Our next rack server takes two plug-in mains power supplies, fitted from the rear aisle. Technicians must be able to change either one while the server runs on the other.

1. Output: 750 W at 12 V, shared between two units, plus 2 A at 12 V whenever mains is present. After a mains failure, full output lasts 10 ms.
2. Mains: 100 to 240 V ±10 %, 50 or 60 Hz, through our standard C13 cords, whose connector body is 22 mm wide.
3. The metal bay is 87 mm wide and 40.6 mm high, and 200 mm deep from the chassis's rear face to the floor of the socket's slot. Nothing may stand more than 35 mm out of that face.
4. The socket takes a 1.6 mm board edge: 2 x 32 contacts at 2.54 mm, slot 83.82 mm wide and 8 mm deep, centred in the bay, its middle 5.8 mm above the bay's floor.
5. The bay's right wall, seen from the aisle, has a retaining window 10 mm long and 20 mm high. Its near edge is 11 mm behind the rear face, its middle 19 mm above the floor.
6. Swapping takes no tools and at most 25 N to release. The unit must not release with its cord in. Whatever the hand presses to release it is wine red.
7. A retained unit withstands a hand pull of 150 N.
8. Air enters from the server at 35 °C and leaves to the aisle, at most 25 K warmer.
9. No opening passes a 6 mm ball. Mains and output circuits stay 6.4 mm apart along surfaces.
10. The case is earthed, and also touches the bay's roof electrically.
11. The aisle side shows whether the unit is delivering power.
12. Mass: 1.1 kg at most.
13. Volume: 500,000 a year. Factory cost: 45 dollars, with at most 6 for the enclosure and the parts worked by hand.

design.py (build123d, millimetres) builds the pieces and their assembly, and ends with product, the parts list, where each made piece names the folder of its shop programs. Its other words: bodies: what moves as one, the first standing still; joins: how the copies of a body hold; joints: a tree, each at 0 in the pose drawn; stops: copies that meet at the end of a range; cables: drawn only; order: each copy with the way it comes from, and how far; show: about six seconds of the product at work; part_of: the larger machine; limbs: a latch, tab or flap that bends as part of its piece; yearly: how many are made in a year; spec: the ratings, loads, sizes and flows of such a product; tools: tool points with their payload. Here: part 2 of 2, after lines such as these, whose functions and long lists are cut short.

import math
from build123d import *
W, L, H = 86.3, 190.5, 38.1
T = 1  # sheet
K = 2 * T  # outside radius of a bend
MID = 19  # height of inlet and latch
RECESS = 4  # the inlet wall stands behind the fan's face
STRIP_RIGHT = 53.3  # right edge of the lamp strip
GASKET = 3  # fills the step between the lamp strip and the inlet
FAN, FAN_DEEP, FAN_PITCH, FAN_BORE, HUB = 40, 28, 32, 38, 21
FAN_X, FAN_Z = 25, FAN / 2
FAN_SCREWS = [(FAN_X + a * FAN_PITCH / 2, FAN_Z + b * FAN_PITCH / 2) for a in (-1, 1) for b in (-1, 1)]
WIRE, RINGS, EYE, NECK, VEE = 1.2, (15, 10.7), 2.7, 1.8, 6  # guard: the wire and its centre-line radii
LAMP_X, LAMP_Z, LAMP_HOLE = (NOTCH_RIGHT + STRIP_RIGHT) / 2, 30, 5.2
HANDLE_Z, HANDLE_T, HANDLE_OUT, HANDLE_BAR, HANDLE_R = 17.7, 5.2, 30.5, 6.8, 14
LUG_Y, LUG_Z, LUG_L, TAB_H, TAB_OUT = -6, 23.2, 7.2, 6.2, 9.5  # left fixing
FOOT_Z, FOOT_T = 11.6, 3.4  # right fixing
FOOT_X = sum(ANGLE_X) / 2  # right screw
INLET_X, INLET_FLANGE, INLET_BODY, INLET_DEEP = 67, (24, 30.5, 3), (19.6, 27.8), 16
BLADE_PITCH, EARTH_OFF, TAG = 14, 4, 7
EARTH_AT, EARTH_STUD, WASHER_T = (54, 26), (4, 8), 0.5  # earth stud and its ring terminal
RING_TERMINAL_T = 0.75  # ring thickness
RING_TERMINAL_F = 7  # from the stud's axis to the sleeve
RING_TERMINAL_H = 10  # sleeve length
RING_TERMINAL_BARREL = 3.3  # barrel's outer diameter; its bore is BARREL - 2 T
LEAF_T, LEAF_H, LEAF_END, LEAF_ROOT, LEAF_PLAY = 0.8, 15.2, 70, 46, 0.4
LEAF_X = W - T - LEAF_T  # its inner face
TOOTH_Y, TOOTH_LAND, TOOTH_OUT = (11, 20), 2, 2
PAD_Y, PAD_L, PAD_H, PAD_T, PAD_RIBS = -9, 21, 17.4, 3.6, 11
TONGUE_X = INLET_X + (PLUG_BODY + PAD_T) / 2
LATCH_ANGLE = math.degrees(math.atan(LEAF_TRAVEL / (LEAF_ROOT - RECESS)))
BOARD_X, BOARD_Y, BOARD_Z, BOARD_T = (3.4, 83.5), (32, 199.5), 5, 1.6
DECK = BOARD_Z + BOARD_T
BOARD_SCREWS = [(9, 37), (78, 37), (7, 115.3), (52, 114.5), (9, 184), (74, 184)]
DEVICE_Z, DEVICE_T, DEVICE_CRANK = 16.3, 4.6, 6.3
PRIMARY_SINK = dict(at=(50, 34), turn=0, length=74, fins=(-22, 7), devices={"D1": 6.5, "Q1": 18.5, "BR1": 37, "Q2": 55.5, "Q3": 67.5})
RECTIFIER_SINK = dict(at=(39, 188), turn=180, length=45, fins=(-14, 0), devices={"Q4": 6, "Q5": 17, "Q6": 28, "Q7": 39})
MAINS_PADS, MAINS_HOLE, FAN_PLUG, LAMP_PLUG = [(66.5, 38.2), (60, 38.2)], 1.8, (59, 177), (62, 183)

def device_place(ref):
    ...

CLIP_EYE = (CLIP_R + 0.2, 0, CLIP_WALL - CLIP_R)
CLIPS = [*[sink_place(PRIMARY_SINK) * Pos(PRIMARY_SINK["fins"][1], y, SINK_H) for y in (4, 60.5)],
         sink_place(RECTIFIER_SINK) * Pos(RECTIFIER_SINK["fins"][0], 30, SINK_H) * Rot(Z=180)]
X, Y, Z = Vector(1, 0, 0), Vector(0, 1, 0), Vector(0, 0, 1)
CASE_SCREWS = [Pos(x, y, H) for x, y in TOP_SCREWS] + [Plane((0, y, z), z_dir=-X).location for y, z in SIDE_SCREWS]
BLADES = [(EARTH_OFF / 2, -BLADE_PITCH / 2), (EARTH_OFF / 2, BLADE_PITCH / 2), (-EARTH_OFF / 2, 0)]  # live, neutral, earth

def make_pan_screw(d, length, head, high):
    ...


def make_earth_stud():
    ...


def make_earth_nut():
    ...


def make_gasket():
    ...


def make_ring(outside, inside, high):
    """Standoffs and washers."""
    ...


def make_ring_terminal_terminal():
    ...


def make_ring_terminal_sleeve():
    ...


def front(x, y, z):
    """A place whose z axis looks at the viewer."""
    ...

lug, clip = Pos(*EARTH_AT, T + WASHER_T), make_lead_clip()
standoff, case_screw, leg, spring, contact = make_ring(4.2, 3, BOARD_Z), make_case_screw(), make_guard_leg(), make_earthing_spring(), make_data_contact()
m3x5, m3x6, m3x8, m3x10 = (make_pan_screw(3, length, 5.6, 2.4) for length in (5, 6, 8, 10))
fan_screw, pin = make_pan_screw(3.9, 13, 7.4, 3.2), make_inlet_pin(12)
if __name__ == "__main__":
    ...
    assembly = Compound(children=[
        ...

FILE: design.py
        *[device_place(ref) * Location((DEVICE_T, 0, DEVICE_Z), (0, 90, 0)) * m3x10 for s in (PRIMARY_SINK, RECTIFIER_SINK) for ref in s["devices"]],  # Device screw
        *[front(x, -WIRE, z) * fan_screw for x, z in FAN_SCREWS],  # Fan screw
        *[place * case_screw for place in CASE_SCREWS],  # Case screw
        front(FOOT_X, -FOOT_T, FOOT_Z) * m3x8,  # Foot screw-1

        Location((T, LUG_Y, LUG_Z), (0, -90, 0)) * make_pan_screw(2.9, 8, 5.5, 2.4),  # Lug screw-1
        Pos(*EARTH_AT) * make_earth_stud(),  # Earth stud-1
        Pos(*EARTH_AT, T) * make_ring(8, 4.3, WASHER_T),  # Toothed washer-1
        lug * make_ring_terminal_terminal(),  # Ring terminal-1
        lug * make_ring_terminal_sleeve(),  # Terminal sleeve-1
        lug * Pos(Z=RING_TERMINAL_T) * make_earth_nut(),  # Earth nut-1
        *[place * clip for place in CLIPS],  # Lead clip
        Pos(INLET_X - INLET_FLANGE[0] / 2, T, K + T) * make_gasket(),  # Front gasket-1
    ])

FAN_UNIT = "fan 40 x 28 12 V 8 W 24 CFM 450 Pa, PWM, on a four-core lead with a sleeve of reinforced insulation and a JST PH plug"
INLET_UNIT = "IEC appliance inlet C14, 10 A 250 V, with data contacts"
TERMINAL_UNIT = "crimp ring terminal M4, red, 0.5-1.5 mm2"


def made(name, material, finish, **more):
    return {name: {"folder": name.lower().replace(" ", "_"), "material": material, "finish": finish, **more}}


def bought(name, what, material, finish, grams, **more):
    return {name: {"bought": what, "material": material, "finish": finish, "grams": grams, **more}}


def copies(piece, count):
    return [f"{piece}-{k + 1}" for k in range(count)]


def put(pieces, way, travel):
    return {"put": pieces if isinstance(pieces, list) else [pieces], "from": list(way), "travel": travel}


def wire(d, colour, *points):
    return {"d": d, "finish": f"{colour} plastic", "through": [["case", list(at), list(way)] for at, way in points]}


def clipped(x, z=0):
    """The way of a lead through the clips."""
    return [(tuple((place * Pos(CLIP_EYE) * Pos(x, 0, z)).position), Y) for place in CLIPS]


PRIMARY_DEVICES = ["Boost diode-1", "Bridge rectifier-1", "Boost MOSFET-1", *copies("Primary MOSFET", 2)]
RECTIFIERS = copies("Rectifier MOSFET", 4)
WOUND = [*copies("Filter choke", 2), "Boost choke-1", "Resonant choke-1", "Output choke-1", "Main transformer-1", "Standby transformer-1", "Drive transformer-1",
         "Current transformer-1"]
CLINCHED = [*copies("Standoff", len(BOARD_SCREWS)), "Earth stud-1"]
TAGS = [(INLET_X + x, RECESS + INLET_DEEP + TAG, MID + z) for x, z in BLADES]

product = {
    "name": "Hot-swap server power supply, 750 W",
    "yearly": 500000,
    "part_of": "rack server",
    "pieces": {
        **made("Base", "galvanised steel DX51D", "zinc steel"),
        **made("Cover", "galvanised steel DX51D", "zinc steel"),
        **made("Latch leaf", "stainless steel 420", "stainless steel"),
        **made("Foot angle", "galvanised steel S250GD", "zinc steel"),
        **made("Thumb pad", "PC-ABS V0", "#7d2c42 plastic"),
        **made("Handle", "PA6-GF30 V0", "black plastic"),
        **made("Guard leg", "cold-heading steel C10C", "nickel"),
        **made("Outer guard ring", "cold-heading steel C10C", "nickel"),
        **made("Inner guard ring", "cold-heading steel C10C", "nickel"),
        **made("Earthing spring", "stainless spring steel 301", "stainless steel", flexible=True),
        **made("Liner", "PC V0", "black plastic", flexible=True),
        **made("Cover liner", "PC V0", "black plastic", flexible=True),
        **made("Rating label", "PET", "#f6bd55 plastic"),
        **made("Warning label", "PET", "#e3d9a0 plastic"),
        **made("Main board", "FR4", "green"),
        **made("Control board", "FR4", "green"),
        **made("Boost board", "FR4", "green"),
        **made("Primary heat sink", "aluminium 6063-T6", "aluminium"),
        **made("Rectifier heat sink", "aluminium 6063-T6", "aluminium"),
        # The watts of the power devices are their greatest losses: full load, on 90 V mains.
        **bought("Boost diode", "SiC diode 650 V 8 A, TO-220F, 3 W", "epoxy", "black plastic", 2),
        **bought("Bridge rectifier", "bridge rectifier 800 V 15 A, GBU, 15 W", "epoxy", "black plastic", 4),
        **bought("Boost MOSFET", "MOSFET 650 V 45 mOhm, TO-220F, 9 W", "epoxy", "black plastic", 2),
        **bought("Primary MOSFET", "MOSFET 650 V 99 mOhm, TO-220F, 4 W", "epoxy", "black plastic", 2),
        **bought("Rectifier MOSFET", "MOSFET 40 V 2 mOhm, TO-220F, 2 W", "epoxy", "black plastic", 2),
        **bought("Filter choke", "common-mode choke 2 x 3 mH 10 A", "ferrite and copper", "copper", 18),
        **bought("Boost choke", "toroidal choke 350 uH 10 A", "powder core and copper", "copper", 45),
        **bought("Output choke", "toroidal choke 0.5 uH 70 A", "powder core and copper", "copper", 22),
        **bought("Bulk capacitor", "electrolytic capacitor 390 uF 450 V, 25 x 50", "aluminium", "#4a2528 plastic", 38),
        **bought("Resonant choke", "choke 25 uH 6 A rms, 18 A peak, litz wire on PQ20", "ferrite and copper", "#d9d25a plastic", 22),
        **bought("Main transformer", "transformer 16:1:1 on PQ32, 110 uH, copper plate secondary, 4 kV, loss 6 W", "ferrite and copper", "#d9d25a plastic", 85),
        **bought("Standby transformer", "flyback transformer 12 V 2.5 A with a 15 V winding, 4 kV, loss 1 W", "ferrite and copper", "#d9d25a plastic", 20),
        **bought("Drive transformer", "gate drive transformer 1:1:1, 4 kV", "ferrite and copper", "#d9d25a plastic", 4),
        **bought("Current transformer", "current sense transformer 1:100:100, 20 A, 4 kV", "ferrite and copper", "#d9d25a plastic", 2),
        **bought("Control header", "angled pin header 1 x 22, 2 mm pitch", "PBT and brass", "black plastic", 1),
        **bought("Boost header", "angled pin header 1 x 10, 2 mm pitch", "PBT and brass", "black plastic", 0.5),
        **bought("Fan frame", FAN_UNIT, "PBT-GF30 V0", "black plastic", 30),
        **bought("Fan rotor", FAN_UNIT, "PBT-GF30 V0", "black plastic", 18),
        **bought("Fan hub label", FAN_UNIT, "PET", "#dccb92 plastic", 0.1),
        **bought("Inlet", INLET_UNIT, "PA6-GF30 V0", "#2f74b5 plastic", 8),
        **bought("Inlet pin", INLET_UNIT, "brass", "nickel", 1),
        **bought("Inlet earth pin", INLET_UNIT, "brass", "nickel", 1.2),
        **bought("Data contact", INLET_UNIT, "phosphor bronze", "gold", 0.001),  # here they have no leads
        **bought("Status LED", "LED panel lamp, green, 2.1 V 20 mA, snap-in for a 5.2 hole, on two wires with reinforced insulation and crimped JST PH contacts, their housing supplied apart", "PC", "#17753d plastic", 0.4),
        **bought("Wall rivet", "countersunk rivet 2 x 4", "steel", "zinc steel", 0.1, set=True),
        **bought("Leaf rivet", "countersunk rivet 2 x 4", "steel", "zinc steel", 0.1, set=True),
        **bought("Angle rivet", "countersunk rivet 2 x 5", "steel", "zinc steel", 0.1, set=True),
        **bought("Case screw", "countersunk screw M3 x 4, thin head 4.8, cross recess", "steel", "zinc steel", 0.3,
                 threads=[{"male": True, "d": 3, "pitch": 0.5, "from": [0, 0, -T], "to": [0, 0, -4]}]),
        **bought("Ring terminal", TERMINAL_UNIT, "copper, tinned", "tin", 0.56),
        **bought("Terminal sleeve", TERMINAL_UNIT, "pvc", "red plastic", 0.08),
        **bought("Lead clip", "edge clip for a 1 mm edge and a bundle of 5.8", "PA6 V0", "black plastic", 0.2),
        **bought("Front gasket", "EMI gasket 3 x 3, conductive cloth over foam, self-adhesive", "foam", "dark grey plastic", 0.1),
        **bought("Toothed washer", "toothed lock washer DIN 6797 M4", "spring steel", "zinc steel", 0.1),  # drawn without its teeth
        # The M3 screws have a locking patch, which their names don't say
        "Standoff": {"bought": "STANDOFF M3x5"},
        "Earth stud": {"bought": "STUD M4x8"},
        "Board screw": {"bought": "ISO7045 M3x5"},
        "Sink screw": {"bought": "ISO7045 M3x6"},
        "Device screw": {"bought": "ISO7045 M3x10"},
        "Foot screw": {"bought": "ISO7045 M3x8"},
        "Earth nut": {"bought": "ISO4032 M4"},
        "Fan screw": {"bought": "TAPPING 3.9x13", "finish": "nickel"},
        "Lug screw": {"bought": "TAPPING 2.9x8"},
    },
    "bodies": {"case": ["Base-1"], "rotor": ["Fan rotor-1"]},
    "joins": [
        *[[c, "Base-1", "press"] for c in CLINCHED],  # self-clinching, drawn without their heads
        *[[leg, ring, "weld"] for leg in copies("Guard leg", 2) for ring in ("Outer guard ring-1", "Inner guard ring-1")],  # resistance welds
        *[[c, "Cover-1", "clamp"] for c in copies("Earthing spring", 2)],  # spring clips; the fan shuts them in
        *[[c, "Main board-1", "solder"] for c in [*PRIMARY_DEVICES, *RECTIFIERS, *WOUND, "Bulk capacitor-1", "Control header-1", "Boost header-1"]],
        *[[c, "Main board-1", "glue"] for c in ("Bulk capacitor-1", "Boost choke-1", "Resonant choke-1", "Main transformer-1")],  # too heavy for their leads alone
        *[[c, "Primary heat sink-1", "clamp"] for c in copies("Lead clip", 2)],
        ["Lead clip-3", "Rectifier heat sink-1", "clamp"],
        ["Front gasket-1", "Base-1", "glue"],
        ["Control header-1", "Control board-1", "solder"],
        ["Boost header-1", "Boost board-1", "solder"],
        ["Thumb pad-1", "Latch leaf-1", "snap"],
        ["Status LED-1", "Base-1", "snap"],
        ["Cover liner-1", "Cover-1", "glue"],
        ["Rating label-1", "Cover-1", "glue"],
        ["Warning label-1", "Base-1", "glue"],
    ],
    "joints": [{"name": "fan", "type": "hinge", "on": "case", "moves": "rotor", "at": [FAN_X, T, FAN_Z], "axis": [0, 1, 0]}],

    "limbs": [{"name": "latch", "of": "Latch leaf-1", "box": [[TONGUE_X - 5, PAD_Y - PAD_L, 0], [W + 5, LEAF_ROOT, H]], "at": [LEAF_X, LEAF_ROOT, MID],
               "axis": [0, 0, -1], "range": [0, LATCH_ANGLE], "with": ["Thumb pad-1"]}],
    "stops": [{"joint": "latch", "at": LATCH_ANGLE, "between": ["latch", "Base-1"]}],

    "cables": [  # live, neutral and earth, then the fan's and the lamp's leads; the fuse stands on the main board, first in the live
        # Each mains lead has a loop of slack, so that the wired inlet reaches over its wall and slides down into the notch
        wire(2.4, "brown", (TAGS[0], Y), ((74, 32.5, 12), (3, 1, 0)), ((79, 36, 17.5), (0, 1, 3)), ((72.5, 37.5, 23), -X), ((*MAINS_PADS[0], 16), -Z), ((*MAINS_PADS[0], DECK), -Z)),
        wire(2.4, "blue", (TAGS[1], Y), ((63, 33, 26), -X), ((48.5, 27, 24), (0, -4, -1)), ((54, 22, 21), (4, 0, -1)), ((60, 28, 18), (0, 3, -1)), ((*MAINS_PADS[1], DECK), -Z)),
        wire(2.4, "#7fb52c", (TAGS[2], Y), ((70, 32.5, 21.5), (3, 0, 2)), ((76.5, 28, 29), (1, -2, 0)), ((79, 22.5, 22), -Z), ((78, 25, 9), (0, 1, -4)),
             ((EARTH_AT[0] + RING_TERMINAL_F + RING_TERMINAL_H, EARTH_AT[1], T + WASHER_T + RING_TERMINAL_BARREL / 2), -X)),
        # The fan's four cores share one sleeve. It and the lamp's two wires have reinforced insulation from end to end. The plugs aren't drawn
        wire(3.2, "black", ((FAN_X + FAN / 2, FAN_DEEP - 3, 31), X), *clipped(-1.2), ((FAN_PLUG[0] + 3, FAN_PLUG[1], DECK + 6), -Z)),
        *[wire(1.4, colour, ((LAMP_X + 1.6 * s, 9, LAMP_Z), Y), ((55, 20, 32.5 + s), Y), *clipped(1.4, s), ((LAMP_PLUG[0] + pin, LAMP_PLUG[1], DECK + 6), -Z))
          for colour, s, pin in (("red", 0.8, 2), ("black", -0.8, 0))],
    ],
    "order": [  # the inlet is wired on the bench and goes in hanging on the board; fan and lamp are plugged in, and their leads pressed into the clips
        {"group": "guard", "steps": [{"put": copies("Guard leg", 2)}, put(["Outer guard ring-1", "Inner guard ring-1"], -Y, 10)]},
        {"group": "primary", "steps": [{"put": ["Primary heat sink-1"]}, put(PRIMARY_DEVICES, X, 10), put(copies("Device screw", 9)[:5], X, 15), put(copies("Lead clip", 2), X, 10)]},
        {"group": "rectifier", "steps": [{"put": ["Rectifier heat sink-1"]}, put(RECTIFIERS, -X, 10), put(copies("Device screw", 9)[5:], -X, 15), put("Lead clip-3", X, 10)]},
        {"group": "control", "steps": [{"put": ["Control board-1"]}, put("Control header-1", X, 10)]},
        {"group": "boost", "steps": [{"put": ["Boost board-1"]}, put("Boost header-1", X, 10)]},
        {"group": "board", "steps": [{"put": ["Main board-1"]}, put("@primary", Z, 35), put("@rectifier", Z, 35), put(copies("Sink screw", 4), -Z, 10),
                                     put([*WOUND, "Bulk capacitor-1"], Z, 35), put("@control", Z, 35), put("@boost", Z, 35)]},
        {"group": "cover", "steps": [{"put": ["Cover-1"]}, put(copies("Earthing spring", 2), -Y, 18), put("Cover liner-1", -Z, 40)]},
        {"put": ["Base-1"]},
        {"put": ["Foot angle-1"], "path": [[0, 10, 0], [0, 0, 40]]},  # down behind the screw tab, then forward to the lamp strip
        put(copies("Angle rivet", 2), -Z, 10),
        put(CLINCHED, -Z, 10),
        {"put": ["Latch leaf-1"], "path": [[-T - TOOTH_OUT - 0.1, 0, 0], [0, -90, 0]]},
        put([*copies("Wall rivet", 2), *copies("Leaf rivet", 2)], X, 10),
        {"put": ["Liner-1"], "path": [[0, 0, 4.2], [0, 170, 0]]},
        {"put": ["Front gasket-1"], "path": [[GASKET, 0, 0], [0, -10, 0]]},
        put("Toothed washer-1", Z, 40), put(["Ring terminal-1", "Terminal sleeve-1"], Z, 40), put("Earth nut-1", Z, 40),
        {"put": ["@board"], "path": [[0, 0, 9.5], [-7.5, 0, 0], [0, 0, 35]]},  # down past the flange, under it, and onto the standoffs
        put(copies("Board screw", len(BOARD_SCREWS)), Z, 40),
        put(["Inlet-1", *copies("Inlet pin", 2), "Inlet earth pin-1", *copies("Data contact", 8)], Z, 40),
        put("Status LED-1", -Y, 15),  # its wires go through the hole first; the plug's housing, which is wider, is then pushed on their contacts
        put(["Fan frame-1", "Fan rotor-1", "Fan hub label-1"], Z, 45),
        put("@guard", -Y, 15), put(copies("Fan screw", 4), -Y, 15),
        put("Handle-1", -Y, 20), put("Foot screw-1", -Y, 35), put("Lug screw-1", -X, 10),
        put("Thumb pad-1", -Y, 20),
        put("@cover", Z, 45), put(copies("Case screw", 6)[:4], Z, 10), put(copies("Case screw", 6)[4:], -X, 10),
        put("Rating label-1", Z, 10), put("Warning label-1", -Y, 35),
    ],
    "show": [{"light": True, "seconds": 0.5}, {"move": {"fan": 2160}, "seconds": 3, "steady": True}, {"light": False, "seconds": 0.5},
             {"move": {"latch": LATCH_ANGLE}, "seconds": 1}, {"move": {"latch": 0}, "seconds": 1}],
    "spec": {
        "size": [BOARD_Y[1] + HANDLE_OUT, None, None], "grams": 910, "volts": 230, "watts": 750,  # the input is 90 to 264 V, and the watts are the output
        "mates": [["Inlet-1", "C14"], ["Fan frame-1", "fan 40"]],
        "swap": {"pull": [0, -1, 0], "grip": "Handle-1", "release": "latch", "tools": False},
        "air": {"in": [0, 1, 0], "watts": 90, "rise": 20},
        "loads": [{"on": "Handle-1", "newtons": 150, "way": [0, -1, 0], "at": [STRIP_RIGHT / 2, HANDLE_BAR - HANDLE_OUT, HANDLE_Z]}],
    },
}
